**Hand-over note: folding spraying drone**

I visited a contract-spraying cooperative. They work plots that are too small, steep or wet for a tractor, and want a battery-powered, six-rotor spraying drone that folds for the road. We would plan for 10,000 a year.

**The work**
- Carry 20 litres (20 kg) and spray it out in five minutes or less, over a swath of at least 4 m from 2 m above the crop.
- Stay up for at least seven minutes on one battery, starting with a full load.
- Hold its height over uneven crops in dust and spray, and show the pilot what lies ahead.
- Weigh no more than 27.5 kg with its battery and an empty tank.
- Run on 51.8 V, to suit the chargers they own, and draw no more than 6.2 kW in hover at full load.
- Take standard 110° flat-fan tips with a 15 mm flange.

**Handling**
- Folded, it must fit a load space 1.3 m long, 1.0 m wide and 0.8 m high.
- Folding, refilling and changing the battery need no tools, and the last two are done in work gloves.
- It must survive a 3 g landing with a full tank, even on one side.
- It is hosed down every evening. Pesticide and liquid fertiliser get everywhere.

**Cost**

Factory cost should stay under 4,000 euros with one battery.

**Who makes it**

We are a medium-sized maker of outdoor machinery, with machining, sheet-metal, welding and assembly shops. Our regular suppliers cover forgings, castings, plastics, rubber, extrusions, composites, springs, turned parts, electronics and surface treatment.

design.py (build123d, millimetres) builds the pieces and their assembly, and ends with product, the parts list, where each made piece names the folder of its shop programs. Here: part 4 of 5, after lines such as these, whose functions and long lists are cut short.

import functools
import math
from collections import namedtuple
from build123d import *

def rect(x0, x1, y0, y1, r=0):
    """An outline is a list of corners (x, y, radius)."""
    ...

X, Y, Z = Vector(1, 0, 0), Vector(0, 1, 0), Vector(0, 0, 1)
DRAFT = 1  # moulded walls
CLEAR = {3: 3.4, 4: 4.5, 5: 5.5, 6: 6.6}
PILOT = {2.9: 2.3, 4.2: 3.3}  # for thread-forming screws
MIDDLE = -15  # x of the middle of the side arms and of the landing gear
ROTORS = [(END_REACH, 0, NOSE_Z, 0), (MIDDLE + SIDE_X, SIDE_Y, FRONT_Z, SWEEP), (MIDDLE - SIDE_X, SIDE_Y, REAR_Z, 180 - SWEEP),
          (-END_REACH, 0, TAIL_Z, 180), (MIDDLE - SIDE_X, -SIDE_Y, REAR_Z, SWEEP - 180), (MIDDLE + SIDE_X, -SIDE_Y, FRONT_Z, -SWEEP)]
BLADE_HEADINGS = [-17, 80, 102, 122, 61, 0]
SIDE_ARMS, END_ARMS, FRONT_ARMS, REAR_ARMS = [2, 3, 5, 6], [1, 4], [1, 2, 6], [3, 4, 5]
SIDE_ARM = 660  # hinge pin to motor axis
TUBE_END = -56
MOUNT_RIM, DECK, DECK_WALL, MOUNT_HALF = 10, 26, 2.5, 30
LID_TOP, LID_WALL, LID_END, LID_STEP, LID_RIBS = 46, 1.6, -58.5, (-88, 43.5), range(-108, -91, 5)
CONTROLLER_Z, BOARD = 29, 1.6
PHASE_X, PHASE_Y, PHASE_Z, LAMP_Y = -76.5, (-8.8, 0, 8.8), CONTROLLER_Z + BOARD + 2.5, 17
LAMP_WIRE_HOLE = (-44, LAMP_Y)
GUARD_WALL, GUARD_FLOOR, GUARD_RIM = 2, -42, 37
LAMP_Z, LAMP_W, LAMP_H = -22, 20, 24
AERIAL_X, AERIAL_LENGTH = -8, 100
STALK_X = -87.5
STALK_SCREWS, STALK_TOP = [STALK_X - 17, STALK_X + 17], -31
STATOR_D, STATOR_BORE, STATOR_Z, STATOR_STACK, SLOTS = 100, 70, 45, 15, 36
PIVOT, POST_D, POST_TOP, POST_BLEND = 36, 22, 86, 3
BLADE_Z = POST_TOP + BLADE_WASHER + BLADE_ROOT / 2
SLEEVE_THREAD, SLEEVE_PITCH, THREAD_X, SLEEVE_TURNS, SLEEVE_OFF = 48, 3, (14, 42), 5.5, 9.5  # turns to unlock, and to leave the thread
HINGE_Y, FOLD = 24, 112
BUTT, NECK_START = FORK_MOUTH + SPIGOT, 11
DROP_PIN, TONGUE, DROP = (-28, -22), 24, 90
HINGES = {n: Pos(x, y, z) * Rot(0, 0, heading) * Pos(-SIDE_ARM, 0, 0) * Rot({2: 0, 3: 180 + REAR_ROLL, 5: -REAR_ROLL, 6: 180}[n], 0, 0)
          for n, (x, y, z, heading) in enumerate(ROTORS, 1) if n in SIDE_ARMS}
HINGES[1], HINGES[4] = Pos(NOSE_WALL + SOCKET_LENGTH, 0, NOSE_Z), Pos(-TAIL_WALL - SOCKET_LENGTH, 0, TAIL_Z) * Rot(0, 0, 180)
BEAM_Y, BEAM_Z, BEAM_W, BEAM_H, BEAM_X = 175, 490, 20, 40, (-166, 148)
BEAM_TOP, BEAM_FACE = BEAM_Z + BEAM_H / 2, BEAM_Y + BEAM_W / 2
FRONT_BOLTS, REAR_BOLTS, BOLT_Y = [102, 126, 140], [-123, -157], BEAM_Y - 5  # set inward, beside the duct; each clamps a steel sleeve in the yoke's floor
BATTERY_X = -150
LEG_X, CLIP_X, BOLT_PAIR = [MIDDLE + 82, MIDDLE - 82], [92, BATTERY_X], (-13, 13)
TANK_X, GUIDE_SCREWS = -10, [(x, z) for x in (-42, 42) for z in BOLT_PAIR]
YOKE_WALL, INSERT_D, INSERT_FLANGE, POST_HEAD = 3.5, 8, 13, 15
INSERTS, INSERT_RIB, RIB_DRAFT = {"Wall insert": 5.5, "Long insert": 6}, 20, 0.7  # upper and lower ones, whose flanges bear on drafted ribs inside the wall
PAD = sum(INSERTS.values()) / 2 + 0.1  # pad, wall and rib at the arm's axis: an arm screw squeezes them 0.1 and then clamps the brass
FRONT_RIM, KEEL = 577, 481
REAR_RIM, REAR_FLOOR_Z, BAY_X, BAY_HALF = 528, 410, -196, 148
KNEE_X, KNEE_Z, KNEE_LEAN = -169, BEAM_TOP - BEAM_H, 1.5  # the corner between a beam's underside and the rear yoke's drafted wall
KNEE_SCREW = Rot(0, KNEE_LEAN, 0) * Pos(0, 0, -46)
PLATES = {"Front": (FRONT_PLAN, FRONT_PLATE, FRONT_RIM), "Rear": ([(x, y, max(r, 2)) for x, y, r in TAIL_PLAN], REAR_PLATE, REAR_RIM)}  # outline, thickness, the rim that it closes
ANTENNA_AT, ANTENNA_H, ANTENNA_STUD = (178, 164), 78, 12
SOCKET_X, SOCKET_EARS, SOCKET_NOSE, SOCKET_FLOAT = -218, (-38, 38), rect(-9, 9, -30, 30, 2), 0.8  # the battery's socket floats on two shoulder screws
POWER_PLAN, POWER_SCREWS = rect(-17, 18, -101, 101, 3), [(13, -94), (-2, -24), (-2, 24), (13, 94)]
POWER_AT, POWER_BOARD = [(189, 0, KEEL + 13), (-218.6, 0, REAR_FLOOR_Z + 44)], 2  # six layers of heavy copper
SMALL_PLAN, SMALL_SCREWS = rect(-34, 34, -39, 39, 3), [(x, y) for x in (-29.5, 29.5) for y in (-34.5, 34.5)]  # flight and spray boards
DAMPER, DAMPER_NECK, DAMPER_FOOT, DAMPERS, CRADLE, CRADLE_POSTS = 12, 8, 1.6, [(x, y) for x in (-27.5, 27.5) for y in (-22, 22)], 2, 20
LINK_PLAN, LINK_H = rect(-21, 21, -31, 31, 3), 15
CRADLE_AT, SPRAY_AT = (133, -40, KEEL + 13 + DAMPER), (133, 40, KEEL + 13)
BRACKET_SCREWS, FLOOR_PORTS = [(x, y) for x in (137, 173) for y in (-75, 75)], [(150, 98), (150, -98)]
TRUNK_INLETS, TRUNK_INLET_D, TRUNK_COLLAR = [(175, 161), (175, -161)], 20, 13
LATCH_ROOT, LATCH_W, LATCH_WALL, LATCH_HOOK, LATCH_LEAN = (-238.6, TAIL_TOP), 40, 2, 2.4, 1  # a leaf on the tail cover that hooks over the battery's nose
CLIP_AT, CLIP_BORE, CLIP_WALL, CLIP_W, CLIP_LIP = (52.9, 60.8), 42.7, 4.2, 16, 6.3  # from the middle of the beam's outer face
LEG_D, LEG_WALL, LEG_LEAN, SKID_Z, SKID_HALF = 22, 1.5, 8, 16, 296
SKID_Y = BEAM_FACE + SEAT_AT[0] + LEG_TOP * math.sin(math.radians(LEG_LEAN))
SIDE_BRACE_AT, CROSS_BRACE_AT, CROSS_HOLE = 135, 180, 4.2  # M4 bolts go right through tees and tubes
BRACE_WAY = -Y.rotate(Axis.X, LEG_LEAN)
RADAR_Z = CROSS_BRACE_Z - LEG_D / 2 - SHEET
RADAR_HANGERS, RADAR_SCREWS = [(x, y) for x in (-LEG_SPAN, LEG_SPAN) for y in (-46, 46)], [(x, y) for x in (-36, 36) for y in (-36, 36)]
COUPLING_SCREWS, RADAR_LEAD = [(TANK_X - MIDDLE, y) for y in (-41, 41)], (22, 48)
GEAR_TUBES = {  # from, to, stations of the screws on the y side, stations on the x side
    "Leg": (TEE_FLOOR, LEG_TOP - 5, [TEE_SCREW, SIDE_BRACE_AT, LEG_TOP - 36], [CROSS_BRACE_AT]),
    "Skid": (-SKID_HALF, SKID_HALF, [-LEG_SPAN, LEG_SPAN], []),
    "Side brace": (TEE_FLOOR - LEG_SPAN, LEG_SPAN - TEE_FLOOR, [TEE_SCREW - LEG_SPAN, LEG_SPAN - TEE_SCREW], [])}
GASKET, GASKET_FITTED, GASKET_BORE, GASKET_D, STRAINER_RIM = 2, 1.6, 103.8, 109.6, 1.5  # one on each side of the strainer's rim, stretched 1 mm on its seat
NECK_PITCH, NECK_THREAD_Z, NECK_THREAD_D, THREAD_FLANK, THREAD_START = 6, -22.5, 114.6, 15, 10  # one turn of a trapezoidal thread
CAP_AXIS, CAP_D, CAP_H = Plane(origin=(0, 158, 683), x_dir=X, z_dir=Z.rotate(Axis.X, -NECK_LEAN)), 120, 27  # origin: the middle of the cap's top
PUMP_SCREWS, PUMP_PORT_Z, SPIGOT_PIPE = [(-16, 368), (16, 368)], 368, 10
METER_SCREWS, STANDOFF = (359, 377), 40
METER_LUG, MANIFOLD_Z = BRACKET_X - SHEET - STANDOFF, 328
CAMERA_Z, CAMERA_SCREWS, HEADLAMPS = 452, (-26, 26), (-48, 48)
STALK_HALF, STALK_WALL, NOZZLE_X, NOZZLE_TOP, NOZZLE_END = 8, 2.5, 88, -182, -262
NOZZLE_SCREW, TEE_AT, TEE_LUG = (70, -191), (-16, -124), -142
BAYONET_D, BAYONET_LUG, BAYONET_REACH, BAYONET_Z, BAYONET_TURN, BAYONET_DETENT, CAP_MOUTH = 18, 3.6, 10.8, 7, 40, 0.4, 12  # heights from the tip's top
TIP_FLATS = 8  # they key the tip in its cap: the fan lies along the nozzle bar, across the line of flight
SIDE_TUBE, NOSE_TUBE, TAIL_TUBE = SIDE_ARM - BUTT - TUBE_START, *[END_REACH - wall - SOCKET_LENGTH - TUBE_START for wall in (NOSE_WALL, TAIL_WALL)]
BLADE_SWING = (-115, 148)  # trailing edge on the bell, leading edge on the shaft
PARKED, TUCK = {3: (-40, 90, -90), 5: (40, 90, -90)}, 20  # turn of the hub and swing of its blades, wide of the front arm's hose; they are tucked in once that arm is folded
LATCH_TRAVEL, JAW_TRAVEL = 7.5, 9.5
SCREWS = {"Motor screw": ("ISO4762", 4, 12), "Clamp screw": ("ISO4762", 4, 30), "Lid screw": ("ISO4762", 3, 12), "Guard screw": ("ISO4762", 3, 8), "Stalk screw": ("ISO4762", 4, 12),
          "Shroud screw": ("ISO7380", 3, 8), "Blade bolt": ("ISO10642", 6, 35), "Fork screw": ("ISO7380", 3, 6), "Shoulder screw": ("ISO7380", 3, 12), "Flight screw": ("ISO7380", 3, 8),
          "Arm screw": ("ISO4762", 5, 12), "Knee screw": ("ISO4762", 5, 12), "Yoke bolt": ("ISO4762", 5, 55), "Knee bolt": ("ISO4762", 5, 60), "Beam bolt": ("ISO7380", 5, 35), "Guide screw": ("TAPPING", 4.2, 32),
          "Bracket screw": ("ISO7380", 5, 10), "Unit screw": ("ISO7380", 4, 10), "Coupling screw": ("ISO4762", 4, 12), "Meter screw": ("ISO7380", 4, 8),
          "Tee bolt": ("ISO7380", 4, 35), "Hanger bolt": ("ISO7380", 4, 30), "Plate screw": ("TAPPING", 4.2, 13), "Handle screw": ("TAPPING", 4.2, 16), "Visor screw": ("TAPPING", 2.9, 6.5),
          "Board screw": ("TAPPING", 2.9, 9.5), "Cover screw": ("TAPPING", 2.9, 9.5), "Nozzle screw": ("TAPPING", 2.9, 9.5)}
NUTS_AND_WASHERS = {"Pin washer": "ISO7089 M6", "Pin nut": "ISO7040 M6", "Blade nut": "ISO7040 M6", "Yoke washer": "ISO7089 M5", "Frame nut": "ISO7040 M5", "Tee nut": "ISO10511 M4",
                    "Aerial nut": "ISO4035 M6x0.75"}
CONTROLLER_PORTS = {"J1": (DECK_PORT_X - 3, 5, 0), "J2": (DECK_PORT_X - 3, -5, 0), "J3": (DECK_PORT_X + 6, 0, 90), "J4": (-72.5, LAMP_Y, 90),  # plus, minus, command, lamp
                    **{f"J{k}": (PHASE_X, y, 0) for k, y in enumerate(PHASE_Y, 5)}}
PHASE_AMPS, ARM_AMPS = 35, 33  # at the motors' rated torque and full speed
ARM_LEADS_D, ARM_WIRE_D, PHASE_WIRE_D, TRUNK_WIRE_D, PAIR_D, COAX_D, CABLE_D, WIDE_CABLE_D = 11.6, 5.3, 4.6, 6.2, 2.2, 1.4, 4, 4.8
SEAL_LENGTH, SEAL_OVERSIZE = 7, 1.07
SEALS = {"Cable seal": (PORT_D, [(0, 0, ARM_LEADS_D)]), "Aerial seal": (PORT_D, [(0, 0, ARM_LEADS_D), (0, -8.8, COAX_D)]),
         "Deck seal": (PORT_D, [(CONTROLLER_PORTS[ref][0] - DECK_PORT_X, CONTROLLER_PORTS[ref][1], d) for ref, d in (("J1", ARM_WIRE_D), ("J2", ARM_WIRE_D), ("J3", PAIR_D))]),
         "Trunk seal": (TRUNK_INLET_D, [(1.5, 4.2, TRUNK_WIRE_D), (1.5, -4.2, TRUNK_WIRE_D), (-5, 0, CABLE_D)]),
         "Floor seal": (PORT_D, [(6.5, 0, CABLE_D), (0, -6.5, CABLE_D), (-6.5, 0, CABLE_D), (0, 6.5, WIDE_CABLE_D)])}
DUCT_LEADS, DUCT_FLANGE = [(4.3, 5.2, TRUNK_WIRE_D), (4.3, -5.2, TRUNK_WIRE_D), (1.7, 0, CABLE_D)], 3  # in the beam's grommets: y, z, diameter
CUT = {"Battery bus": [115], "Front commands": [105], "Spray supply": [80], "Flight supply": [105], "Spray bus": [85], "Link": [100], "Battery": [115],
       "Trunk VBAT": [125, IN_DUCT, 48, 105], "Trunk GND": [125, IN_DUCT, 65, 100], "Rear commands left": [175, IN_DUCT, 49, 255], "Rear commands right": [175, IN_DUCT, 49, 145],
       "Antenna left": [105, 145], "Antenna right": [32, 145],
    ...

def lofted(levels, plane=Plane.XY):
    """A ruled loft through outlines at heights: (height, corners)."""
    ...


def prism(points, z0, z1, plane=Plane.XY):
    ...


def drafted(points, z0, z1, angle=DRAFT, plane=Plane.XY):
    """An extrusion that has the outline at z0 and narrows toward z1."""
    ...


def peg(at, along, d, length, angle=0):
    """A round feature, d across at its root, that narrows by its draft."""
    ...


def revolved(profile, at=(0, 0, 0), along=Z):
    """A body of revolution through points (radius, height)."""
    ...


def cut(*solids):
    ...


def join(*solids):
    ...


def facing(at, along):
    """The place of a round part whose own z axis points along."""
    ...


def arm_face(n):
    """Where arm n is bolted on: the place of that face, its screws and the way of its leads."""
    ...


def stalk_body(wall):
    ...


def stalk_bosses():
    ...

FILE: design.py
def make_stalk():
    """A drop leg and an arched nozzle bar in one channel, open to +y."""
    floor = STALK_HALF - STALK_WALL / 2
    with BuildPart() as part:
        add(stalk_body(0))
        cut(stalk_body(STALK_WALL))
        join(lofted([(y, [(by - 24, STALK_TOP - 4 + by, 1), (24 - by, STALK_TOP - 4 + by, 1), (24 - by, STALK_TOP, 0), (by - 24, STALK_TOP, 0)]) for y, by in ((-STALK_HALF, 0), (STALK_HALF, 0.16))], Plane.XZ))
        join(*[drafted(rect(-8.5, 8.5, z - 0.9, z + 0.9), floor, 1 - STALK_HALF, 0.6, Plane.XZ) for z in range(-55, -131, -25)])  # ribs
        for x, z in stalk_bosses():
            join(peg((x, -floor, z), Y, 6, 8, DRAFT))
            cut(peg((x, -STALK_HALF, z), Y, PILOT[2.9], 10))
        cut(*[peg((x - STALK_X, 0, STALK_TOP), -Z, CLEAR[4], 4.5) for x in STALK_SCREWS])
    return part.part


def make_nozzle_body(side):
    """Barb on top, anti-drip valve at the side, and a lug toward the stalk; side 1 is the one at the stalk's +x end."""
    reach, lugs = NOZZLE_X - NOZZLE_SCREW[0], Y.rotate(Axis.Z, -BAYONET_TURN / 2)
    with BuildPart() as part:
        add(revolved([(0, NOZZLE_END), (7.5, NOZZLE_END), (BAYONET_D / 2, NOZZLE_END + 2), (BAYONET_D / 2, NOZZLE_END + 12), (11, NOZZLE_END + 12), (11, NOZZLE_END + 18), (8.5, NOZZLE_END + 20), (8.5, NOZZLE_TOP - 2), (4, NOZZLE_TOP), (4, NOZZLE_TOP + 6), (0, NOZZLE_TOP + 6)]))
        join(peg(Z * (NOZZLE_END - GASKET_FITTED + BAYONET_Z) - lugs * BAYONET_REACH, lugs, BAYONET_LUG, 2 * BAYONET_REACH))
        join(revolved([(0, 0), (7, 0), (7, 13), (11, 13), (11, 25), (9, 27), (0, 27)], (0, 0, -224), -Y))
        join(prism(rect(*sorted((side * 4, -side * (reach + 5))), NOZZLE_SCREW[1] - 6, NOZZLE_SCREW[1] + 6, 2), STALK_HALF, STALK_HALF + 2.5, Plane.XZ), prism(rect(-4, 4, -9, 0), NOZZLE_SCREW[1] - 5, NOZZLE_SCREW[1] + 5))
        cut(peg((0, 0, NOZZLE_END), Z, 4, 90), peg((-side * reach, -STALK_HALF, NOZZLE_SCREW[1]), -Y, CLEAR[3], 3))
    return part.part


def make_nozzle_tip():
    """Flat fan tip with the standard 15 mm flange; its top lies at z = 0."""
    with BuildPart() as part:
        add(revolved([(2, 0), (7.5, 0), (7.5, -2), (5, -2), (5, -8), (3, -10), (0.5, -10), (0.5, -7), (2, -6)]))
        cut(prism([(-1.2, -10.1, 0), (1.2, -10.1, 0), (0, -7.5, 0)], -6, 6, Plane.YZ))
        cut(*[prism(rect(-6, 6, *sorted((side * TIP_FLATS / 2, side * 6))), -10, -2) for side in (1, -1)])
    return part.part


def bayonet_window():
    """Through the cap's +y side: its upper edge is the ramp, the detent and the seat for the body's lug."""
    seat, low = BAYONET_Z + BAYONET_LUG / 2, BAYONET_Z - BAYONET_LUG / 2 - 2 * BAYONET_DETENT
    side = [(-5.9, low, 0), (5.7, low, 0), (5.7, seat, 0), (2.5, seat, 0), (1.7, seat - BAYONET_DETENT, 0), (-1.6, seat + 0.7, 0), (-5.9, seat + 0.7, 0)]
    return drafted(side, -7, -60, -0.6, Plane.XZ)


def make_nozzle_cap():
    """A bayonet cap for the standard 15 mm tip: it keys the tip, whose top lies at z = 0, and draws it against the seal, which is the detent's spring."""
    bore, half = BAYONET_D / 2 + 0.15, BAYONET_LUG / 2 + 0.3
    with BuildPart() as part:
        add(revolved([(0, -4.5), (10, -4.5), (12.3, -2), (12.6, CAP_MOUTH), (bore + 0.15, CAP_MOUTH), (bore, 3), (7.65, 1.4), (7.6, -2), (0, -2)]))
        cut(peg((0, 0, -5), Z, 10.4, 4) & prism(rect(-6, 6, -TIP_FLATS / 2 - 0.1, TIP_FLATS / 2 + 0.1), -5, 0))
        for half_turn in (Rot(), Rot(0, 0, 180)):  # wing, window, and the lug's way in
            join(half_turn * drafted(rect(10.5, 17.5, -1.6, 1.6, 1), CAP_MOUTH, -1.5, 2))
            cut(half_turn * bayonet_window(), half_turn * Rot(0, 0, BAYONET_TURN / 2) * drafted(rect(-half, half, 5, BAYONET_REACH + 0.3), BAYONET_Z, CAP_MOUTH, -DRAFT))
    return part.part


def make_hose_tee():
    with BuildPart() as part:
        add(peg((-12, *TEE_AT), X, 9, 24))
        join(peg((0, *TEE_AT), Z, 8.6, 14), prism(rect(-5, 5, TEE_LUG - 5, TEE_AT[1] + 3, 2), STALK_HALF, STALK_HALF + 2.5, Plane.XZ), peg((0, *TEE_AT), Y, 5, 7))
        cut(peg((-12, *TEE_AT), X, 4, 24), peg((0, *TEE_AT), Z, 3.8, 14), peg((0, -STALK_HALF, TEE_LUG), -Y, CLEAR[3], 3))
    return part.part


# ======== Where the copies stand
DOWN, HALF_TURN = Rot(180, 0, 0), Rot(0, 0, 180)
SIDES = (1, -1)  # left, right
PODS = {n: Pos(x, y, z) * Rot(0, 0, heading) for n, (x, y, z, heading) in enumerate(ROTORS, 1)}
HUBS = {n: pod * Rot(0, 0, BLADE_HEADINGS[n - 1] - ROTORS[n - 1][3]) for n, pod in PODS.items()}
POSTS = {n: [hub * Rot(0, 0, angle) * Pos(PIVOT, 0, 0) for angle in (0, 180)] for n, hub in HUBS.items()}
FORKS, SOCKETS = [HINGES[n] for n in SIDE_ARMS], [HINGES[n] for n in END_ARMS]
LOCKS = {n: HINGES[n] * Pos(BUTT * (n in SIDE_ARMS), 0, 0) for n in PODS}
PINS = {n: HINGES[n] * (Pos(0, HINGE_Y, 0) * Rot(180 * (n in (3, 6)), 0, 0) if n in SIDE_ARMS else Pos(DROP_PIN[0], 0, DROP_PIN[1]) * Rot(-90, 0, 0)) for n in PODS}
ARM_SCREWS = {n: [arm_face(n)[0] * facing((0, y, z), X) for y, z in arm_face(n)[1]] for n in PODS}
ARM_SEALS = {n: Pos((arm_face(n)[0] * Pos(-SEAL_LENGTH / 2, arm_face(n)[2], 0)).position) * Rot(0, 0, ROTORS[n - 1][3]) * Plane.YZ.location for n in PODS}
AERIAL_ARMS = [2, 6]
TRUNK_SEALS = [Pos(x, y, BEAM_TOP + TRUNK_COLLAR - SEAL_LENGTH / 2) * Rot(180 * (y < 0), 0, 0) for x, y in TRUNK_INLETS]
FLOOR_SEALS = [Pos(x, y, KEEL + YOKE_WALL / 2) * Rot(180 * (y < 0), 0, 0) for x, y in FLOOR_PORTS]
BEAMS = [Pos(0, BEAM_Y, BEAM_Z), Pos(0, -BEAM_Y, BEAM_Z) * DOWN]
STALKS = {n: PODS[n] * Pos(STALK_X, 0, 0) * Rot(0, 0, 180 * (n in (2, 3))) for n in SIDE_ARMS}
NOZZLES = [stalk * Pos(side * NOZZLE_X, 0, NOZZLE_END - GASKET_FITTED) for stalk in STALKS.values() for side in SIDES]


def on_beam(side, x):
    """On the middle of a beam's outer face, y pointing outward."""
    return Pos(x, side * BEAM_FACE, BEAM_Z) * Rot(0, 0, 90 - 90 * side)


GEAR_SIDES = [Pos(MIDDLE, side * SKID_Y, SKID_Z) * Rot(0, 0, 90 - 90 * side) for side in SIDES]
GEAR_PLANES = [at * Rot(LEG_LEAN, 0, 0) for at in GEAR_SIDES]
LEGS = [at * Pos(side * (x - MIDDLE), 0, 0) for side, at in zip(SIDES, GEAR_PLANES) for x in LEG_X]
SEATS = [on_beam(side, x) for side in SIDES for x in LEG_X]
CLIPS = [on_beam(side, x) * Rot(0, 180 * (x > 0), 0) for side in SIDES for x in CLIP_X]
CLIP_OF = dict(zip(SIDE_ARMS, (2, 1, 3, 4)))
KNEES = [Pos(KNEE_X, side * BOLT_Y, KNEE_Z) for side in SIDES]
CROSS_TEES = [leg * Plane(origin=(0, 0, CROSS_BRACE_AT), x_dir=Z, z_dir=-Y).location for leg in LEGS]
TEES = [*LEGS, *[leg * Pos(0, 0, SIDE_BRACE_AT) * Rot(0, turn, 0) for leg, turn in zip(LEGS, (-90, 90, 90, -90))], *CROSS_TEES]
RADAR_AT, TANK_AT, BATTERY_AT = Pos(MIDDLE, 0, RADAR_Z), Pos(TANK_X, 0, 0), Pos(BATTERY_X, 0, 0)
CAP_AT, LINK_AT = TANK_AT * CAP_AXIS.location, Pos(CRADLE_AT) * Pos(0, 0, CRADLE)
BOARD_SCREWS = [*[Pos(at) * Pos(x, y, POWER_BOARD) for at in POWER_AT for x, y in POWER_SCREWS], *[Pos(SPRAY_AT) * Pos(x, y, BOARD) for x, y in SMALL_SCREWS],
                *[Pos(CRADLE_AT) * Pos(x, y, DAMPER_FOOT - DAMPER) for x, y in DAMPERS]]


def insert_seats(name, n):
    """Where the flanges of arm n's upper or lower inserts lie."""
    rises = [(at, at.position.Z - ROTORS[n - 1][2]) for at in ARM_SCREWS[n]]
    return [at * Pos(0, 0, rise * math.tan(math.radians(RIB_DRAFT)) - PAD - 0.04) * DOWN for at, rise in rises if (rise > 0) == (name == "Wall insert")]


def spot(place, *local):
    return [round(v, 3) for v in (place * Pos(*local)).position]


def way(place, local):
    return [round(v, 5) for v in (place * Pos(local)).position - place.position]


def copies(name, last, first=1):
    return [f"{name}-{k}" for k in range(first, last + 1)]


def share(name, k, count=1):
    """The k-th set of so many copies."""
    return copies(name, k * count, (k - 1) * count + 1)


def blades(n):
    return share("Blade CCW" if n % 2 else "Blade CW", (n + 1) // 2, 2)


def kind(n):
    """Which of the side arms, or of the end arms."""
    return (SIDE_ARMS if n in SIDE_ARMS else END_ARMS).index(n) + 1


def tube(n):
    return ["Nose tube-1", "Side tube-1", "Left rear tube-1", "Tail tube-1", "Right rear tube-1", "Side tube-2"][n - 1]


def arm_seal(n):
    return ["Cable seal-1", "Aerial seal-1", "Cable seal-2", "Cable seal-3", "Cable seal-4", "Aerial seal-2"][n - 1]


def yoke(n):
    return "Front yoke-1" if n in FRONT_ARMS else "Rear yoke-1"


def root(n):
    return f"{'Arm' if n in SIDE_ARMS else 'End'} root-{kind(n)}"


def seat(n):
    return f"{'Hinge fork' if n in SIDE_ARMS else 'End socket'}-{kind(n)}"


def bushes(n):
    return share("Hinge bush", (SIDE_ARMS + END_ARMS).index(n) + 1, 2)


def cushions(n):
    return share("Knuckle cushion", kind(n)) if n in SIDE_ARMS else []


def buffers(n):
    return share("Drop buffer", kind(n)) if n in END_ARMS else []


# ======== Pieces
BLACK, CASTING, ANODISED = "#26282c plastic", "#232528 paint", "black anodised"
NYLON, ALLOY, PROFILE, STRIP, STAINLESS, PIN_STEEL = "PA6-GF30", "aluminium A380", "aluminium 6061-T6", "aluminium 5052-H32", "stainless steel 304", "stainless steel 420"


def thread(male, d, pitch, start, end):
    return {"male": male, "d": d, "pitch": pitch, "from": list(start), "to": list(end)}


def bought(name, material, finish, grams, *threads):
    return {"bought": name, "material": material, "finish": finish, "grams": grams, **({"threads": list(threads)} if threads else {})}

def piece_list():
    made = [(ALLOY, CASTING, ["Motor mount", "Clamp cap", "Controller lid", "Motor base", "Motor bell", "Hinge fork", "Arm root", "End socket", "End root", "Leg seat", "Knee", "Hub plate", "Flight cradle"]),
            (NYLON, BLACK, ["Front yoke", "Rear yoke", "Pod guard", "Lock sleeve", "Arm clip", "Tee", "Stalk", "Controller shroud", "Tank guide", "Battery guide", "Battery handle"]),
            (NYLON, "#4b4f5a plastic", ["Blade CCW", "Blade CW"]),
            ("rubber EPDM", "#d8321c plastic", ["Knuckle cushion"]), ("PC-ABS", "#30333a plastic", ["Hood", "Left shoulder", "Right shoulder", "Tail cover"]),
            ("PC-ABS", "#ee3a14 plastic", ["Camera cover"]), ("PC-ABS V0", "#6f7174 plastic", ["Battery case", "Battery lid"]),
            (PROFILE, ANODISED, ["Side beam", "Cross brace", *GEAR_TUBES, "Front plate", "Rear plate", "Spreader"]), (STRIP, ANODISED, ["Radar bracket", "Pump bracket"]),
            (STAINLESS, "stainless steel", ["Motor shaft"]), (PIN_STEEL, "stainless steel", ["Hinge pin"]),
            ("foam", "black rubber", ["Front gasket", "Rear gasket"]),  # closed-cell EPDM, self-adhesive
            ("HDPE", "#e2c49a plastic", ["Tank"]), ("PP", "#3a3434 plastic", ["Filler cap", "Strainer"]), ("rubber EPDM", "black rubber", ["Foot", "Cap gasket", "Beam grommet", "Lid gasket", "Phase seal", *SEALS]),
            ("acetal (POM)", "#e8481c plastic", ["Nozzle cap"]), ("rubber PU", "black rubber", ["Drop buffer"]), ("FR4", "green", ["Controller board", "Power board", "Flight board", "Spray board"])]
    pieces = {name: {"folder": name.lower().replace(" ", "_"), "material": material, "finish": finish} for material, finish, names in made for name in names}
    pieces.update({name: {"bought": f"{standard} {'' if standard == 'TAPPING' else 'M'}{d}x{length} A2"} for name, (standard, d, length) in SCREWS.items()})
    motor, radar = "frameless outrunner motor 100 x 15, 75 rpm/V, 52 V 2400 W", "sealed scanning radar 24 GHz with its motor, 12 V 12 W"
    carbon = lambda length, note="": bought(f"roll-wrapped carbon tube 40 x 36 x {length} with an outer glass ply, slotted and drilled{note}", "carbon fibre", "#2b2d31 plastic", round(0.37 * length))
    return pieces | {
        "Stator": bought(motor, "copper", "copper", 330), "Magnet ring": bought(motor, "steel", CASTING, 190),
        "Bearing inner": {"bought": "BEARING 6001"}, "Bearing outer": {"bought": "BEARING 6001"},
        "Shaft nut": bought("all-metal flange lock nut M8, class 8, zinc plated, DIN 6927", "steel", "zinc steel", 7, thread(False, 8, 1.25, Z * 0, Z * 8)),
        "Bearing spacer": bought("precision spacer 12.1 x 16 x 21", STAINLESS, "stainless steel", 14),
        "Bearing spring": bought("wave spring washer for bearing 6001, 27.6 x 23 x 0.3, 40 N at 1 high", "stainless spring steel 301", "stainless steel", 0.4),
        "Blade washer": bought("PTFE friction washer 12.2 x 22 x 1", "PTFE", "white plastic", 0.6),
        "Blade pivot": bought("hardened and ground sleeve 6.2 x 12 x 14", PIN_STEEL, "stainless steel", 9),
        "Pod dowel": bought("dowel pin 4 m6 x 10, A2", STAINLESS, "stainless steel", 1), "Root dowel": bought("dowel pin 4 m6 x 6, A2", STAINLESS, "stainless steel", 0.6),
        "Left rear tube": carbon(SIDE_TUBE + TUBE_END, ", root holes turned 4 degrees left"), "Right rear tube": carbon(SIDE_TUBE + TUBE_END, ", root holes turned 4 degrees right"),
        "Side tube": carbon(SIDE_TUBE + TUBE_END), "Nose tube": carbon(NOSE_TUBE + TUBE_END), "Tail tube": carbon(TAIL_TUBE + TUBE_END),
        "Hinge bush": bought("flanged plain bush 8 x 10 x 10, flange 15, plastic", "acetal (POM)", "grey plastic", 0.6),
        **{name: {"bought": size, "material": STAINLESS} for name, size in NUTS_AND_WASHERS.items()},
        "Wave washer": bought("wave spring washer 12.3 x 22 x 0.4, 200 N at 0.7 high", "stainless spring steel 301", "stainless steel", 0.8),
        "Standoff": bought("stainless hexagon spacer M4 x 40 with a stud of 8", STAINLESS, "stainless steel", 13, thread(True, 4, 0.7, -Z, Z * -8), thread(False, 4, 0.7, Z * STANDOFF, Z * (STANDOFF - 8))),
        "Heat pad": bought("self-adhesive thermal gap pad 40 x 28 x 3.5, 3 W/mK", "silicone", "grey rubber", 11),
        "Vent valve": bought("push-in duckbill 6, FKM", "rubber FKM", "black rubber", 0.4),
        "Drain valve": bought("push-in duckbill 6 for a wall of 3.5, FKM", "rubber FKM", "black rubber", 0.4),
        "Breather": bought("self-adhesive membrane vent 29 x 0.3, ePTFE on a polyester backing, active 20, 10 l/min at 70 mbar", "PET", "white plastic", 0.1),
        "Plug seal": bought("self-adhesive microcellular PU foam tape 6 x 3", "foam", "black rubber", 0.7),
        "Button film": bought("self-adhesive clear polyester disc 25 x 0.2", "PET", "clear", 0.1),
        "Nozzle seal": bought("flat gasket 5 x 15 x 2, FKM", "rubber FKM", "black rubber", 0.6),
        **{name: bought(f"flanged press-in insert M5 x {grip}, knurled", "brass", "brass", 3, thread(False, 5, 0.8, Z * -grip, Z * 1.5)) for name, grip in INSERTS.items()},
        "Yoke sleeve": bought("press-in compression limiter 5.5 x 8 x 3.5", STAINLESS, "stainless steel", 0.7),
        "Floor insert": bought("flanged press-in insert M5 x 3.4, knurled", "brass", "brass", 3, thread(False, 5, 0.8, Z * -3.4, Z * 4)),
        "Arm lamp": bought("sealed LED position lamp 12 V 1 W, push-in", "PC", "#e04848 plastic", 6),
        "Grommet": bought("rubber grommet 2.2 x 8, for a wall of 2.5", "rubber", "black rubber", 0.4),
        "Aerial": bought("rod aerial 2.4 and 5.8 GHz, M6 stud", "PC", BLACK, 12, thread(True, 6, 0.75, Z * 0, Z * 6)),
        "Antenna": bought("helical RTK satellite antenna, M12 stud", "PC", BLACK, 70, thread(True, 12, 1, Z * 0, Z * -ANTENNA_STUD)),
        "Antenna nut": bought("panel nut M12x1", "brass", "nickel", 3, thread(False, 12, 1, Z * 0, Z * 3)),
        "Damper": bought("hollow silicone damper ball 13 x 12, neck 8, 0.75 N/mm", "silicone", "grey rubber", 0.9),
        "Radio link": bought("radio module for commands, telemetry and video, 2.4 and 5.8 GHz, 26 dBm, two aerials, 12 V 6 W", "aluminium", "aluminium", 75),
        "Socket screw": bought("low-head shoulder screw M4, shoulder 5 x 4, head 10", STAINLESS, "stainless steel", 3, thread(True, 4, 0.7, Z * 0, Z * -6)),
        "Battery socket": bought("floating sealed blade battery socket 80 V 250 A with CAN contacts and M6 terminals", "PBT-GF30 V0", BLACK, 80,
                                 *[thread(False, 4, 0.7, (0, y, REAR_RIM), (0, y, REAR_RIM - 8)) for y in SOCKET_EARS]),
        "Cell pack": bought("lithium polymer battery 14S 51.8 V 18 Ah with protection board, thermistor, fuse, power switch and blade plug", "aluminium", "aluminium", 5900),
        "Radar": bought(radar, "PC", BLACK, 480, *[thread(False, 4, 0.7, (x, y, 0), (x, y, -10)) for x, y in RADAR_SCREWS + COUPLING_SCREWS]),
        "Radar scanner": bought(radar, "aluminium", "aluminium", 190),
        "Outlet valve": bought("self-closing tank outlet valve with strainer and O-ring, socket 32", "HDPE", BLACK, 25),
        "Tank coupling": bought("drop-in tank coupling with guide funnel and level sensor, 12 V", "PP", BLACK, 45),
        "Pump": bought("diaphragm pump 48 V 25 W, 1.5 l/min at 3 bar, FKM diaphragm and relief valve", "PP-GF30", BLACK, 290,
                       *[thread(False, 4, 0.7, (26, y, z), (16, y, z)) for y, z in PUMP_SCREWS]),
        "Manifold": bought("push-in manifold, 12 to 4 x 10", "PP", BLACK, 70),
        "Flow meter": bought("four-channel electromagnetic flow meter 12 V 2 W, push-in", "PP-GF30", BLACK, 320, *[thread(False, 4, 0.7, (METER_LUG, 0, z), (METER_LUG - 10, 0, z)) for z in METER_SCREWS]),
        "Camera": bought("sealed flight camera with two lamps, 12 V 6 W", "PC", "#101114 plastic", 110, *[thread(False, 4, 0.7, (0, y, 0), (10, y, 0)) for y in CAMERA_SCREWS]),
        "Nozzle body A": bought("bayonet nozzle body with anti-drip valve, lug to the left", "PP-GF30", BLACK, 28),
        "Nozzle body B": bought("bayonet nozzle body with anti-drip valve, lug to the right", "PP-GF30", BLACK, 28),
        "Nozzle tip": bought("flat fan spray tip 110 degrees, size 015", "acetal (POM)", "#e8481c plastic", 2),
        "Hose tee": bought("hose tee 8 to 2 x 6 with lug", "PP", BLACK, 3)}


# ======== Bodies, joins and joints
def arm_copies(n):
    k = kind(n)
    pod = [tube(n), root(n), *bushes(n), *[f"{name}-{n}" for name in ("Motor mount", "Clamp cap", "Heat pad", "Controller board", "Controller lid", "Pod guard", "Arm lamp", "Motor base", "Stator", "Grommet",
                                                                       "Deck seal", "Phase seal", "Lid gasket", "Controller shroud", "Bearing spring", "Pod dowel")],
           *share("Shroud screw", n, 2), *share("Root dowel", n, 2), *share("Bearing outer", n, 2), *share("Motor screw", n, 4), *share("Clamp screw", n, 4), *share("Lid screw", n, 4), *share("Guard screw", n, 2)]
    if n in END_ARMS:
        return pod
    return [*pod, *aerial(n), *aerial(n, "Aerial nut"), *[f"{name}-{k}" for name in ("Knuckle cushion", "Stalk", "Nozzle body A", "Nozzle body B", "Hose tee")], *share("Nozzle screw", k, 3),
            *[copy for name in ("Stalk screw", "Nozzle seal", "Nozzle tip", "Nozzle cap") for copy in share(name, k, 2)]]


def aerial(n, name="Aerial"):
    return share(name, AERIAL_ARMS.index(n) + 1) if n in AERIAL_ARMS else []


def body_list():
    bodies = {"frame": ["Front yoke-1"], "tank": ["Tank-1", "Strainer-1", "Cap gasket-2", "Outlet valve-1"], "cap": ["Filler cap-1", "Cap gasket-1", "Vent valve-1"],
              "battery": ["Battery case-1", "Battery lid-1", "Cell pack-1", "Plug seal-1", "Button film-1", "Battery handle-1", *copies("Handle screw", 2)], "scanner": ["Radar scanner-1"]}
    for n in PODS:
        bodies[f"arm {n}"] = arm_copies(n)
        bodies[f"lock {n}"] = [f"Lock sleeve-{n}"]
        bodies[f"rotor {n}"] = [*[f"{name}-{n}" for name in ("Motor bell", "Magnet ring", "Motor shaft", "Shaft nut", "Hub plate", "Bearing spacer")],
                                *[copy for name in ("Bearing inner", "Blade bolt", "Blade nut", "Blade pivot", "Wave washer") for copy in share(name, n, 2)], *share("Blade washer", n, 4)]
        bodies.update({f"blade {n}{letter}": [blade] for letter, blade in zip("ab", blades(n))})
    return bodies


def join_list():
    joins = [["Battery lid-1", "Battery case-1", "weld"], ["Outlet valve-1", "Tank-1", "weld"],
             ["Cap gasket-1", "Filler cap-1", "press"], ["Vent valve-1", "Filler cap-1", "press"], ["Cap gasket-2", "Strainer-1", "press"], ["Cap gasket-2", "Tank-1", "rests"],
             *[[f"Beam grommet-{k}", f"Side beam-{(k + 1) // 2}", "press"] for k in range(1, 5)], *[[insert, "Rear yoke-1", "press"] for insert in copies("Floor insert", 6, 5)],
             *[[f"Foot-{k}", f"Skid-{(k + 1) // 2}", "press"] for k in range(1, 5)], *[[insert, "Front yoke-1", "press"] for insert in copies("Floor insert", 4)],
             *[[copy, "Front yoke-1", "press"] for copy in (*copies("Yoke sleeve", 6), *copies("Drain valve", 2), *copies("Trunk seal", 2), *copies("Floor seal", 2))],
             *[[copy, "Rear yoke-1", "press"] for copy in (*copies("Yoke sleeve", 10, 7), *copies("Drain valve", 5, 3))],
             *[[f"{name} gasket-1", f"{name} plate-1", "glue"] for name in PLATES], ["Radio link-1", "Flight cradle-1", "glue"], *[[damper, "Flight cradle-1", "snap"] for damper in copies("Damper", 4)],
             *[[breather, "Front plate-1", "glue"] for breather in copies("Breather", 2)], ["Breather-3", "Rear plate-1", "glue"],
             ["Plug seal-1", "Cell pack-1", "glue"], ["Button film-1", "Battery lid-1", "glue"],
             *[[f"Nozzle cap-{k + 1}", f"Nozzle body {'AB'[k % 2]}-{k // 2 + 1}", "snap"] for k in range(8)],
             *[[pump, unit, "press"] for pump in copies("Pump", 4) for unit in ("Manifold-1", "Flow meter-1")]]  # push-in collets with O-rings
    for n in PODS:
        joins += [[f"Stator-{n}", f"Motor base-{n}", "glue"], [f"Magnet ring-{n}", f"Motor bell-{n}", "glue"], [f"Arm lamp-{n}", f"Pod guard-{n}", "glue"],
                  [f"Heat pad-{n}", f"Motor mount-{n}", "glue"], [f"Grommet-{n}", f"Motor mount-{n}", "press"], [arm_seal(n), yoke(n), "press"],
                  [f"Deck seal-{n}", f"Motor mount-{n}", "press"], [f"Pod dowel-{n}", f"Motor mount-{n}", "glue"], *[[dowel, root(n), "glue"] for dowel in share("Root dowel", n, 2)],
                  [f"Motor mount-{n}", tube(n), "clamp"], [f"Clamp cap-{n}", tube(n), "clamp"],
                  [share("Bearing outer", n, 2)[0], f"Motor base-{n}", "press"], *[[race, f"Motor shaft-{n}", "press"] for race in share("Bearing inner", n, 2)],
                  *[[nut, f"Motor bell-{n}", "glue"] for nut in share("Blade nut", n, 2)], *[[insert, yoke(n), "press"] for name in INSERTS for insert in share(name, n, 2)]]
        joins += [[root(n), tube(n), "glue"], *[[bush, root(n), "press"] for bush in bushes(n)], *[[cushion, root(n), "glue"] for cushion in cushions(n)],
                  *[[buffer, seat(n), "glue"] for buffer in buffers(n)]]
    return joins


def parked(n):
    """How a propeller is laid before its arm folds: across the arm, and on a rear side arm with its blades swung in."""
    across = (ROTORS[n - 1][3] + 90 - BLADE_HEADINGS[n - 1]) % 360
    if n in END_ARMS:
        return {f"rotor {n}": across}
    if n not in PARKED:  # a front side arm follows the rear one of its side
        rear = {2: 3, 6: 5}[n]
        return {**parked(4), **parked(rear), f"sleeve {rear}": 360 * SLEEVE_TURNS, f"fold {rear}": FOLD, f"rotor {n}": across}
    turn, first, second = PARKED[n]
    return {f"rotor {n}": (across + turn) % 360, f"blade {n}a": first, f"blade {n}b": second}


def joint_list():
    joints = []
    for n, pod in PODS.items():
        hinge, hand = HINGES[n], 1 if n % 2 else -1
        joints += [{"name": f"fold {n}", "type": "hinge", "on": "frame", "moves": f"arm {n}", "at": spot(PINS[n], 0, 0, 0), "axis": way(hinge, Z if n in SIDE_ARMS else Y),
                    "range": [0, FOLD if n in SIDE_ARMS else DROP], "after": {f"sleeve {n}": 360 * SLEEVE_TURNS, **parked(n)}, "holds_by": [f"Lock sleeve-{n}", seat(n)]},
                   {"name": f"sleeve {n}", "type": "screw", "on": f"arm {n}", "moves": f"lock {n}", "at": spot(LOCKS[n], 0, 0, 0), "axis": way(hinge, X),
                    "pitch": SLEEVE_PITCH, "range": [0, 360 * SLEEVE_OFF], "comes_out": True}]
        joints.append({"name": f"rotor {n}", "type": "hinge", "on": f"arm {n}", "moves": f"rotor {n}", "at": spot(pod, 0, 0, STATOR_Z), "axis": [0, 0, 1]})
        for letter, post, blade, washer in zip("ab", POSTS[n], blades(n), share("Blade washer", n, 4)[::2]):
            joints.append({"name": f"blade {n}{letter}", "type": "hinge", "on": f"rotor {n}", "moves": f"blade {n}{letter}", "at": spot(post, 0, 0, BLADE_Z), "axis": [0, 0, 1],
                           "range": sorted(hand * angle for angle in BLADE_SWING), "holds_by": [washer, blade]})
    return [*joints,
            {"name": "radar scan", "type": "hinge", "on": "frame", "moves": "scanner", "at": spot(RADAR_AT, 0, 0, -20), "axis": [0, 0, 1]},
            {"name": "tank", "type": "slide", "on": "frame", "moves": "tank", "at": [TANK_X, 0, BEAM_Z], "axis": [0, 0, 1], "range": [0, 330], "comes_out": True},
            {"name": "cap", "type": "screw", "on": "tank", "moves": "cap", "at": spot(CAP_AT, 0, 0, 0), "axis": way(CAP_AT, Z), "pitch": NECK_PITCH, "range": [0, 1440], "comes_out": True},
            {"name": "battery", "type": "slide", "on": "frame", "moves": "battery", "at": [BATTERY_X, 0, BEAM_TOP], "axis": [0, 0, 1], "range": [0, 180], "comes_out": True, "after": {"latch": LATCH_TRAVEL},
             "holds_by": "hand"}]  # unlatched, it is lifted by its handle; let go, it drops back under the latch


def limb_list():
    (x, z), (y, height) = LATCH_ROOT, CLIP_AT
    return [{"name": "latch", "of": "Tail cover-1", "box": [[x - 8, -LATCH_W, z + 4], [x + 8, LATCH_W, z + 45]], "at": [x - LATCH_WALL / 2, 0, z + 4], "axis": [0, -1, 0], "range": [0, LATCH_TRAVEL]},
            *[{"name": f"jaw {n}", "of": f"Arm clip-{k}", "box": [[-CLIP_W, y - 30, height + 6], [CLIP_W, y + 30, height + 30]], "at": spot(CLIPS[k - 1], 0, y - 23, height + 6),
               "axis": way(CLIPS[k - 1], X), "range": [0, JAW_TRAVEL]} for n, k in CLIP_OF.items()]]


def stop_list():
    stops = [("tank", 0, "Tank-1", "Tank guide-1"), ("battery", 0, "Battery case-1", "Battery guide-1")]
    for n in PODS:
        stops += [(f"fold {n}", 0, root(n), seat(n)), (f"sleeve {n}", 0, f"Lock sleeve-{n}", seat(n)),
                  (f"fold {n}", FOLD, tube(n), f"Arm clip-{CLIP_OF[n]}") if n in SIDE_ARMS else (f"fold {n}", DROP, root(n), *buffers(n))]
    return [{"joint": joint, "at": at, "between": [a, b]} for joint, at, a, b in stops]


def show_steps():
    spin = lambda turns: {f"rotor {n}": 360 * turns * (1 if n % 2 else -1) for n in PODS}
    park = {joint: angle + parked(n)[joint] for n, (joint, angle) in zip(PODS, spin(8).items())}
    swing = {f"blade {n}{letter}": angle for n in SIDE_ARMS for letter, angle in zip("ab", PARKED[3][1:])}
    unlock = {f"sleeve {n}": 360 * SLEEVE_TURNS for n in PODS} | {"latch": LATCH_TRAVEL}
    return [{"move": spin(7) | {"radar scan": 1080}, "seconds": 3, "steady": True}, {"move": park, "seconds": 0.7}, {"move": swing | unlock, "seconds": 0.6},
            *[{"move": {f"fold {n}": DROP if n in END_ARMS else FOLD for n in pair}, "seconds": 0.7} for pair in (END_ARMS, (3, 5), (2, 6))],
            {"move": {"tank": 200, "battery": 120, "rotor 3": park["rotor 3"] + TUCK, "rotor 5": park["rotor 5"] - TUCK}, "seconds": 0.7}]


# ======== Order of assembly
def put(names, local=None, travel=60, place=Location()):
    step = {"put": [names] if isinstance(names, str) else list(names)}
    return step if local is None else {**step, "from": way(place, local), "travel": travel}


def group(name, *steps):
    return {"group": name, "steps": list(steps)}


def pod_steps(n):
    """Each bearing ring is pressed by itself: the lower bearing onto the shaft, then by its outer ring into the base; the upper one by its inner ring."""
    lower, upper = zip(share("Bearing inner", n, 2), share("Bearing outer", n, 2))
    return [group(f"shaft {n}", put(f"Motor shaft-{n}"), put(lower, Z, 80), put(f"Bearing spacer-{n}", Z, 80)),
            group(f"bell {n}", put(f"Motor bell-{n}"), put(share("Blade nut", n, 2), -Z), put(f"Magnet ring-{n}", -Z)),
            group(f"pod {n}", put(f"Motor base-{n}"), put(f"@shaft {n}", -Z, 80), put(f"Bearing spring-{n}", Z), put(upper, Z), put(f"Stator-{n}", Z), put(f"@bell {n}", Z), put(f"Shaft nut-{n}", Z),
                  put(f"Motor mount-{n}", -Z), put(share("Motor screw", n, 4), -Z), put(f"Grommet-{n}", -Z), put(f"Pod dowel-{n}", Z), put(f"Heat pad-{n}", Z), put(f"Lid gasket-{n}", Z),
                  put(f"Controller board-{n}", Z), put(f"Deck seal-{n}", -Z), put(f"Phase seal-{n}", Z), put(f"Controller lid-{n}", Z, 80), put(share("Lid screw", n, 4), -Z)),
            group(f"guard {n}", put(f"Pod guard-{n}"), put(f"Arm lamp-{n}", X, 40, PODS[n]), *[put(rod, -Z) for rod in aerial(n)], *[put(nut, Z, 90) for nut in aerial(n, "Aerial nut")])]


def arm_steps(n):
    k, hinge, pin = kind(n), HINGES[n], PINS[n]
    steps = pod_steps(n)
    arm = [put(root(n)), *[put(cushion, Z, 60, pin) for cushion in cushions(n)], *[put(bush, Z * side, 40, pin) for bush, side in zip(bushes(n), SIDES)],
           put(tube(n), X, 60, hinge), *[put(dowel, Y * side, 20, hinge) for dowel, side in zip(share("Root dowel", n, 2), SIDES)], put(f"Lock sleeve-{n}", X, SIDE_ARM, hinge),
           put(f"@pod {n}", Z), put(f"Clamp cap-{n}", -Z), put(share("Clamp screw", n, 4), -Z), put(f"@guard {n}", -Z, 100), put(share("Guard screw", n, 2), -Z, 180),
           put(f"Controller shroud-{n}", Z), *[put(screw, Y * side, 30, PODS[n]) for screw, side in zip(share("Shroud screw", n, 2), SIDES)]]
    if n in SIDE_ARMS:
        steps += [group(f"nozzle {j}", put(f"Nozzle cap-{j}"), put(f"Nozzle tip-{j}", Z, 30), put(f"Nozzle seal-{j}", Z, 30)) for j in (2 * k - 1, 2 * k)]
        steps.append(group(f"stalk {n}", put(f"Stalk-{k}"), put([f"Nozzle body A-{k}", f"Nozzle body B-{k}", f"Hose tee-{k}"], -Y, 40, STALKS[n]), put(share("Nozzle screw", k, 3), -Y, 40, STALKS[n]),
                           *[put(f"@nozzle {j}", -Z, 30) | {"turn": {"at": spot(NOZZLES[j - 1], 0, 0, 0), "axis": [0, 0, 1], "angle": -BAYONET_TURN}} for j in (2 * k - 1, 2 * k)]))
        arm += [put(f"@stalk {n}", -Z), put(share("Stalk screw", k, 2), -Z, 30)]
    return [*steps, group(f"arm {n}", *arm), put(f"@arm {n}", X, 80, hinge), put(f"Hinge pin-{n}", Z, 120, pin), put(f"Pin washer-{n}", -Z, 40, pin), put(f"Pin nut-{n}", -Z, 40, pin),
            {"put": [arm_seal(n)], "path": [way(hinge, -X * 12), [0, 0, 130]]}]


def cross_bolts(sets, place):
    """Bolts from the outer side of place, then their nuts; sets: which set of how many."""
    return [put([copy for k, count in sets for copy in share(name, k, count)], out, travel, place) for name, out, travel in (("Tee bolt", Y, 45), ("Tee nut", -Y, 20))]


def gear_steps():
    steps = []
    for s, plane in enumerate(GEAR_PLANES, 1):
        pair, ends = (2 * s - 1, 2 * s), (X, -X)
        steps += [group(f"skid {s}", put(f"Skid-{s}"), *[put(f"Tee-{k}", end, 260) for k, end in zip(pair, ends)], *[put(f"Foot-{k}", end) for k, end in zip(pair, ends)]),
                  group(f"side brace {s}", put(f"Side brace-{s}"), *[put(f"Tee-{k + 4}", end) for k, end in zip(pair, ends)]),
                  group(f"gear side {s}", put(f"@skid {s}"), put(share("Leg", s, 2), Z, 60, plane), put(f"@side brace {s}", Z, 360, plane),
                        put(share("Tee", s + 4, 2), Z, 320, plane), put(share("Leg seat", s, 2), Z, 70, plane),
                        *cross_bolts([(s, 4), (s + 2, 4), (s + 12, 2)], plane))]
    return [*steps, put("@gear side 1", Y, 80), put(copies("Cross brace", 2), BRACE_WAY), put("@gear side 2", Y, 80, GEAR_PLANES[1]),
            *[step for k, tee in enumerate(CROSS_TEES) for step in cross_bolts([(k + 9, 2)], tee)]]


def frame_steps():
    inserts = lambda arms: [{"put": [insert], "path": [way(at, Z * 7.5), [0, 0, 130]]} for name in reversed(INSERTS) for n in arms for insert, at in zip(share(name, n, 2), insert_seats(name, n))]
    steps = [group("front yoke", put("Front yoke-1"), *inserts(FRONT_ARMS), put([*copies("Floor insert", 4), *copies("Yoke sleeve", 6), *copies("Drain valve", 2)], Z, 120)),
             group("rear yoke", put("Rear yoke-1"), {"put": copies("Floor insert", 6, 5), "path": [[-7, 0, 0.2], [0, 0, 130]]}, *inserts(REAR_ARMS),
                   put([*copies("Yoke sleeve", 10, 7), *copies("Drain valve", 5, 3)], Z, 140)),
             *[group(f"beam {s}", put(f"Side beam-{s}"), put(f"Tank guide-{s}", -Y * side), put(share("Guide screw", s, 4), Y * side),
                     *[put(grommet, out, 20) for grommet, out in zip(share("Beam grommet", s, 2), (X, -X))]) for s, side in enumerate(SIDES, 1)],
             put("@front yoke"), put("@beam 1", -Z), put("@beam 2", -Z), put("@rear yoke", -X, 70),
             put(copies("Knee", 2), -Z), put([*copies("Spreader", 2), *copies("Yoke washer", 4)], Z, 90), put([*copies("Yoke bolt", 6), *copies("Knee bolt", 4)], Z, 130),
             put(copies("Frame nut", 26, 17), -Z, 70), put(copies("Knee screw", 2), X, 60, KNEE_SCREW), *gear_steps()]
    for s, side in enumerate(SIDES, 1):
        steps += [put(share("Arm clip", s, 2), Y * side), put(f"Battery guide-{s}", -Y * side, 30), put([*share("Beam bolt", s, 4), *share("Beam bolt", s + 2, 4)], Y * side, 90),
                  put([*share("Frame nut", s, 4), *share("Frame nut", 2 * s + 4, 2)], -Y * side, 14), {"put": share("Frame nut", 2 * s + 3, 2), "path": [[0, -11 * side, 0], [0, 0, -60]]}]
    steps += [put([*copies("Power board", 2), "Spray board-1", *copies("Damper", 4)], Z, 130), put(copies("Board screw", 16), Z, 140),
              group("cradle", put("Flight cradle-1"), put("Radio link-1", Z)), put("@cradle", Z, 100), put("Flight board-1", Z, 90), put(copies("Flight screw", 4), Z, 90),
              put(copies("Trunk seal", 2), Z, 80)]
    for n in PODS:
        steps += [put(seat(n), X, 60, HINGES[n]), put(share("Arm screw", n, 4), X, 110, HINGES[n]), *[put(buffer, X, 70, HINGES[n]) for buffer in buffers(n)]]
    return [*steps, *[put(share("Fork screw", k, 2), Z, 20, PINS[n]) for k, n in enumerate((3, 5), 1)]]


def spray_steps():
    return [group("meter", put("Flow meter-1"), put(copies("Standoff", 2), X)),
            group("pumps", put("Pump bracket-1"), put("Camera-1", X), put(copies("Unit screw", 10, 9), -X), put(copies("Pump", 4), -X), put(copies("Unit screw", 8), X),
                  put("@meter", -X, 80), put(copies("Meter screw", 2), X), put("Manifold-1", -Z), put("Camera cover-1", X), put(copies("Visor screw", 2), X)),
            put("@pumps", -Z, 60), put(copies("Bracket screw", 4), -Z, 180),
            group("radar", put(["Radar-1", "Radar scanner-1"]), put("Radar bracket-1", Z), put(copies("Unit screw", 14, 11), Z), put("Tank coupling-1", Z), put(copies("Coupling screw", 2), Z)),
            put("@radar", -Z, 60), put(copies("Hanger bolt", 4), -Z, 130), put(copies("Tee nut", 32, 29), Z, 30), put(copies("Floor seal", 2), Z, 110)]


def closing_steps():
    return [group("front plate", put("Front plate-1"), put("Front gasket-1", -Z), put(copies("Breather", 2), Z)),
            group("rear plate", put("Rear plate-1"), put("Rear gasket-1", -Z), put("Battery socket-1", -Z), put(copies("Socket screw", 2), Z), put("Breather-3", Z)),
            put("@front plate", Z), put("@rear plate", Z), put(copies("Plate screw", 20), Z),
            *[group(f"shoulder {s}", put(f"{name} shoulder-1"), put(f"Antenna-{s}", Z), put(f"Antenna nut-{s}", -Z, 100)) for s, name in enumerate(("Left", "Right"), 1)],
            put("@shoulder 1", Z, 110), put("@shoulder 2", Z, 110), put("Hood-1", Z, 130), put([*copies("Cover screw", 10), *copies("Shoulder screw", 4)], Z, 90),
            put("Tail cover-1", Z, 70), put(copies("Cover screw", 14, 11), Z),
            group("cap", put("Filler cap-1"), put("Cap gasket-1", -Z, 40, CAP_AT), put("Vent valve-1", Z, 20, CAP_AT)), group("strainer", put("Strainer-1"), put("Cap gasket-2", -Z, 60, CAP_AT)),
            group("tank", put("Tank-1"), put("Outlet valve-1", -Z), put("@strainer", Z, 80, CAP_AT), put("@cap", Z, 24, CAP_AT) | {"lead": NECK_PITCH, "at": spot(CAP_AT, 0, 0, 0)}), put("@tank", Z, 480),
            group("cells", put("Cell pack-1"), put("Plug seal-1") | {"in_place": "wound"}),
            group("battery", put("Battery case-1"), put("@cells", Z, 190), put("Battery lid-1", Z), put("Button film-1", Z), put("Battery handle-1", Z), put(copies("Handle screw", 2), Z)), put("@battery", Z, 350),
            put(copies("Blade pivot", 12), Z), put(copies("Blade washer", 24)[::2], Z), put([*copies("Blade CCW", 6), *copies("Blade CW", 6)], Z), put(copies("Blade washer", 24)[1::2], Z),
            put(copies("Wave washer", 12), Z), put(copies("Hub plate", 6), Z), put(copies("Blade bolt", 12), Z)]


def port(board_copy, ref, out=None):
    return {"board": board_copy, "ref": ref, **({"out": out} if out else {})}


def end(copy, by, at, out, place=Location(), **words):
    return {"on": copy, "by": by, "at": spot(place, *at), "out": way(place, Vector(out).normalized()), **words}


def hold(at, along, place=Location(), **words):
    return {"at": spot(place, *at), "along": way(place, Vector(along).normalized()), **words}


def led(points, side=1, place=Location()):
    """Where the fitter leads a run; side -1 is the mirror image."""
    return [spot(place, x, side * y, z) for x, y, z in points]


def harness(name, after, ends, runs, holds=None, cover=None, dressed=False, **contents):
    """The free lengths in CUT follow each end or hold in turn; cover and dressing are those of the first run."""
    lengths, cut_runs = iter(CUT.get(name) or CUT.get(name.rpartition(" ")[0], ())), []
    for run in runs:
        cut_runs.append([*[step for item in run[:-1] for step in ([item, next(lengths, 0)] if isinstance(item, str) else [item])], run[-1]])
    cut_runs[0] = {"via": cut_runs[0], **({"cover": cover} if cover else {}), "dressed": dressed}
    return {"name": name, "after": after, "ends": ends, "holds": holds or {}, "runs": cut_runs, **contents}


def gripped(seal, place, k):
    """In the k-th hole of a seal, which closes round the lead afterwards."""
    x, y, _ = SEALS[seal.rpartition("-")[0]][1][k]
    return hold((x, y, 0), Z, place, by=seal, after=seal)


def pin_to_pin(nets, size, amps, a="a", b="b", first=1):
    """One wire for each net, from the first pin of a and pin 1 of b on."""
    colours = iter(["yellow", "green", "blue", "white", "orange"])
    return [[net, f"{a}.{first + k}", f"{b}.{1 + k}", f"{size} {'black' if net in ('GND', 'LAMP', 'U', 'V', 'W') else 'red' if net[0] in 'V+' else next(colours)} silicone", amps]
            for k, net in enumerate(nets.split())]


def cable(sort, d, nets, amps):
    return [{"kind": sort, "d": d, "from": "a", "to": "b", "cores": [[net, a[2:], b[2:], size.split()[1], amps] for net, a, b, size, _ in pin_to_pin(nets, "core", amps)]}]


def arm_harnesses(n):
    """Supply and command are the controller's pigtail: its plugs pass deck, tube, hinge and port before the slit seals go in. The phases are screwed on."""
    pod, hinge, side, plugged = PODS[n], HINGES[n], -1 if n in (5, 6) else 1, f"Pin nut-{n}"
    power, controller = f"Power board-{1 if n in FRONT_ARMS else 2}", f"Controller board-{n}"
    supply, command, net = ("J8", "J11", "END") if n in END_ARMS else ("J9", "J12", "LEFT") if side > 0 else ("J10", "J13", "RIGHT")
    slack = {1: [(177, 38, 545), (170, 18, 550), (176, 2, 534), (198, 0, 525)], 4: [(-225, 38, 502), (-213, 23, 502), (-209, 7, 490), (-222, 0, 482)],
             2: [(177, 80, 547), (169, 110, 556), (168, 145, 551)], 3: [(-229, 88, 505), (-232, 111, 492), (-231, 126, 464), (-221, 149, 451)]}[{6: 2, 5: 3}.get(n, n)]
    plug, bore = {"keyed": "label"}, spot(hinge, 15, 0, 5 * (n in END_ARMS))
    first, fork, *onward = led(slack, side)
    deck = [spot(pod, *CONTROLLER_PORTS[ref][:2], 19) for ref in ("J1", "J2", "J3")]
    listed = [
        harness(f"Arm {n}", plugged, {"a": port(power, supply) | plug, "c": port(power, command) | plug,
                                      **{name: port(controller, ref, [0, 0, -1]) | {"after": controller} for name, ref in (("b", "J1"), ("e", "J2"), ("d", "J3"))}},
                [["seal", bore, spot(pod, -260, 0, 0), "deck"], ["fork", *onward, "seal"], ["a", first, "fork"], ["c", "fork"], *[["deck", at, name] for at, name in zip(deck, "bed")]],
                {"seal": gripped(arm_seal(n), ARM_SEALS[n], 0), "deck": hold((-212, 0, 0), X, pod), "fork": hold(fork, Vector(onward[0]) - Vector(first))}, "sleeve",
                wires=[*pin_to_pin("GND", "AWG10", ARM_AMPS, "a", "e"), *pin_to_pin(f"V{net}>VBAT", "AWG10", ARM_AMPS, first=2), *pin_to_pin(f"CMD_{net}>CMD GND", "AWG26", 0.01, "c", "d")]),
        *[harness(f"Phase {phase} {n}", controller, {"a": port(controller, f"J{k}", way(pod, X)) | {"by": "ring M4"}, "b": end(f"Stator-{n}", "lead", (-42, 0.85 * y, STATOR_Z - 4), (-0.7, 0, -1), pod)},
                  [["a", spot(pod, LID_END, y, PHASE_Z), "b"]], wires=pin_to_pin(phase, "AWG12", PHASE_AMPS)) for k, (phase, y) in enumerate(zip("UVW", PHASE_Y), 5)],
        harness(f"Lamp {n}", controller, {"a": port(controller, "J4", way(pod, X)), "b": end(f"Arm lamp-{n}", "JST PH 2", (45, 0, LAMP_Z), -X, pod, row=way(pod, Y))},
                [["a", spot(pod, LID_END, LAMP_Y, PHASE_Z - 1), "seal", *led([(-38, 14, 2), (-14, 10, -26), (8, 4, 4), (24, 0, -18)], 1, pod), "b"]],
                {"seal": hold((*LAMP_WIRE_HOLE, DECK - DECK_WALL / 2), -Z, pod, by=f"Grommet-{n}")}, "twisted", wires=pin_to_pin("+12V LAMP", "AWG26", 0.1))]
    for rod in aerial(n):
        inside = [(121, -96, 528), (121, -80, 560), (122, 0, 566), (135, 90, 560), (160, 145, 548)] if side > 0 else [(134, 105, 522), (148, 130, 545), (160, 150, 548)]
        listed.append(harness(f"Aerial {n}", plugged, {"a": end("Radio link-1", "SMA", (-11 * (side > 0), LINK_PLAN[0][1], LINK_H / 2), -Y, LINK_AT, fitted_in_place=True) | plug, "b": end(rod, "lead", (AERIAL_X, 0, GUARD_FLOOR + 6), Z, pod)},
                              [["a", *led(inside, side), "seal", [*bore[:2], bore[2] - 9], spot(pod, -200, 0, -12), spot(pod, -40, 0, -8), "b"]], {"seal": gripped(arm_seal(n), ARM_SEALS[n], 1)},
                              cables=[{"kind": "coax", "d": COAX_D, "from": "a", "to": "b"}]))
    return listed


def beam_holds(k, lead):
    """Where beam k's grommets and the front yoke's seal grip the plus (0), the minus (1) or the command cable (2)."""
    y, z, _ = DUCT_LEADS[lead]
    holds = {name: hold((x, SIDES[k - 1] * (BEAM_Y + y), BEAM_Z + z), X, by=grommet, after=grommet) for name, x, grommet in zip(("fore", "aft"), (BEAM_X[1] - 1, BEAM_X[0] + 1), share("Beam grommet", k, 2))}
    return holds | {"seal": gripped(f"Trunk seal-{k}", TRUNK_SEALS[k - 1], lead)}
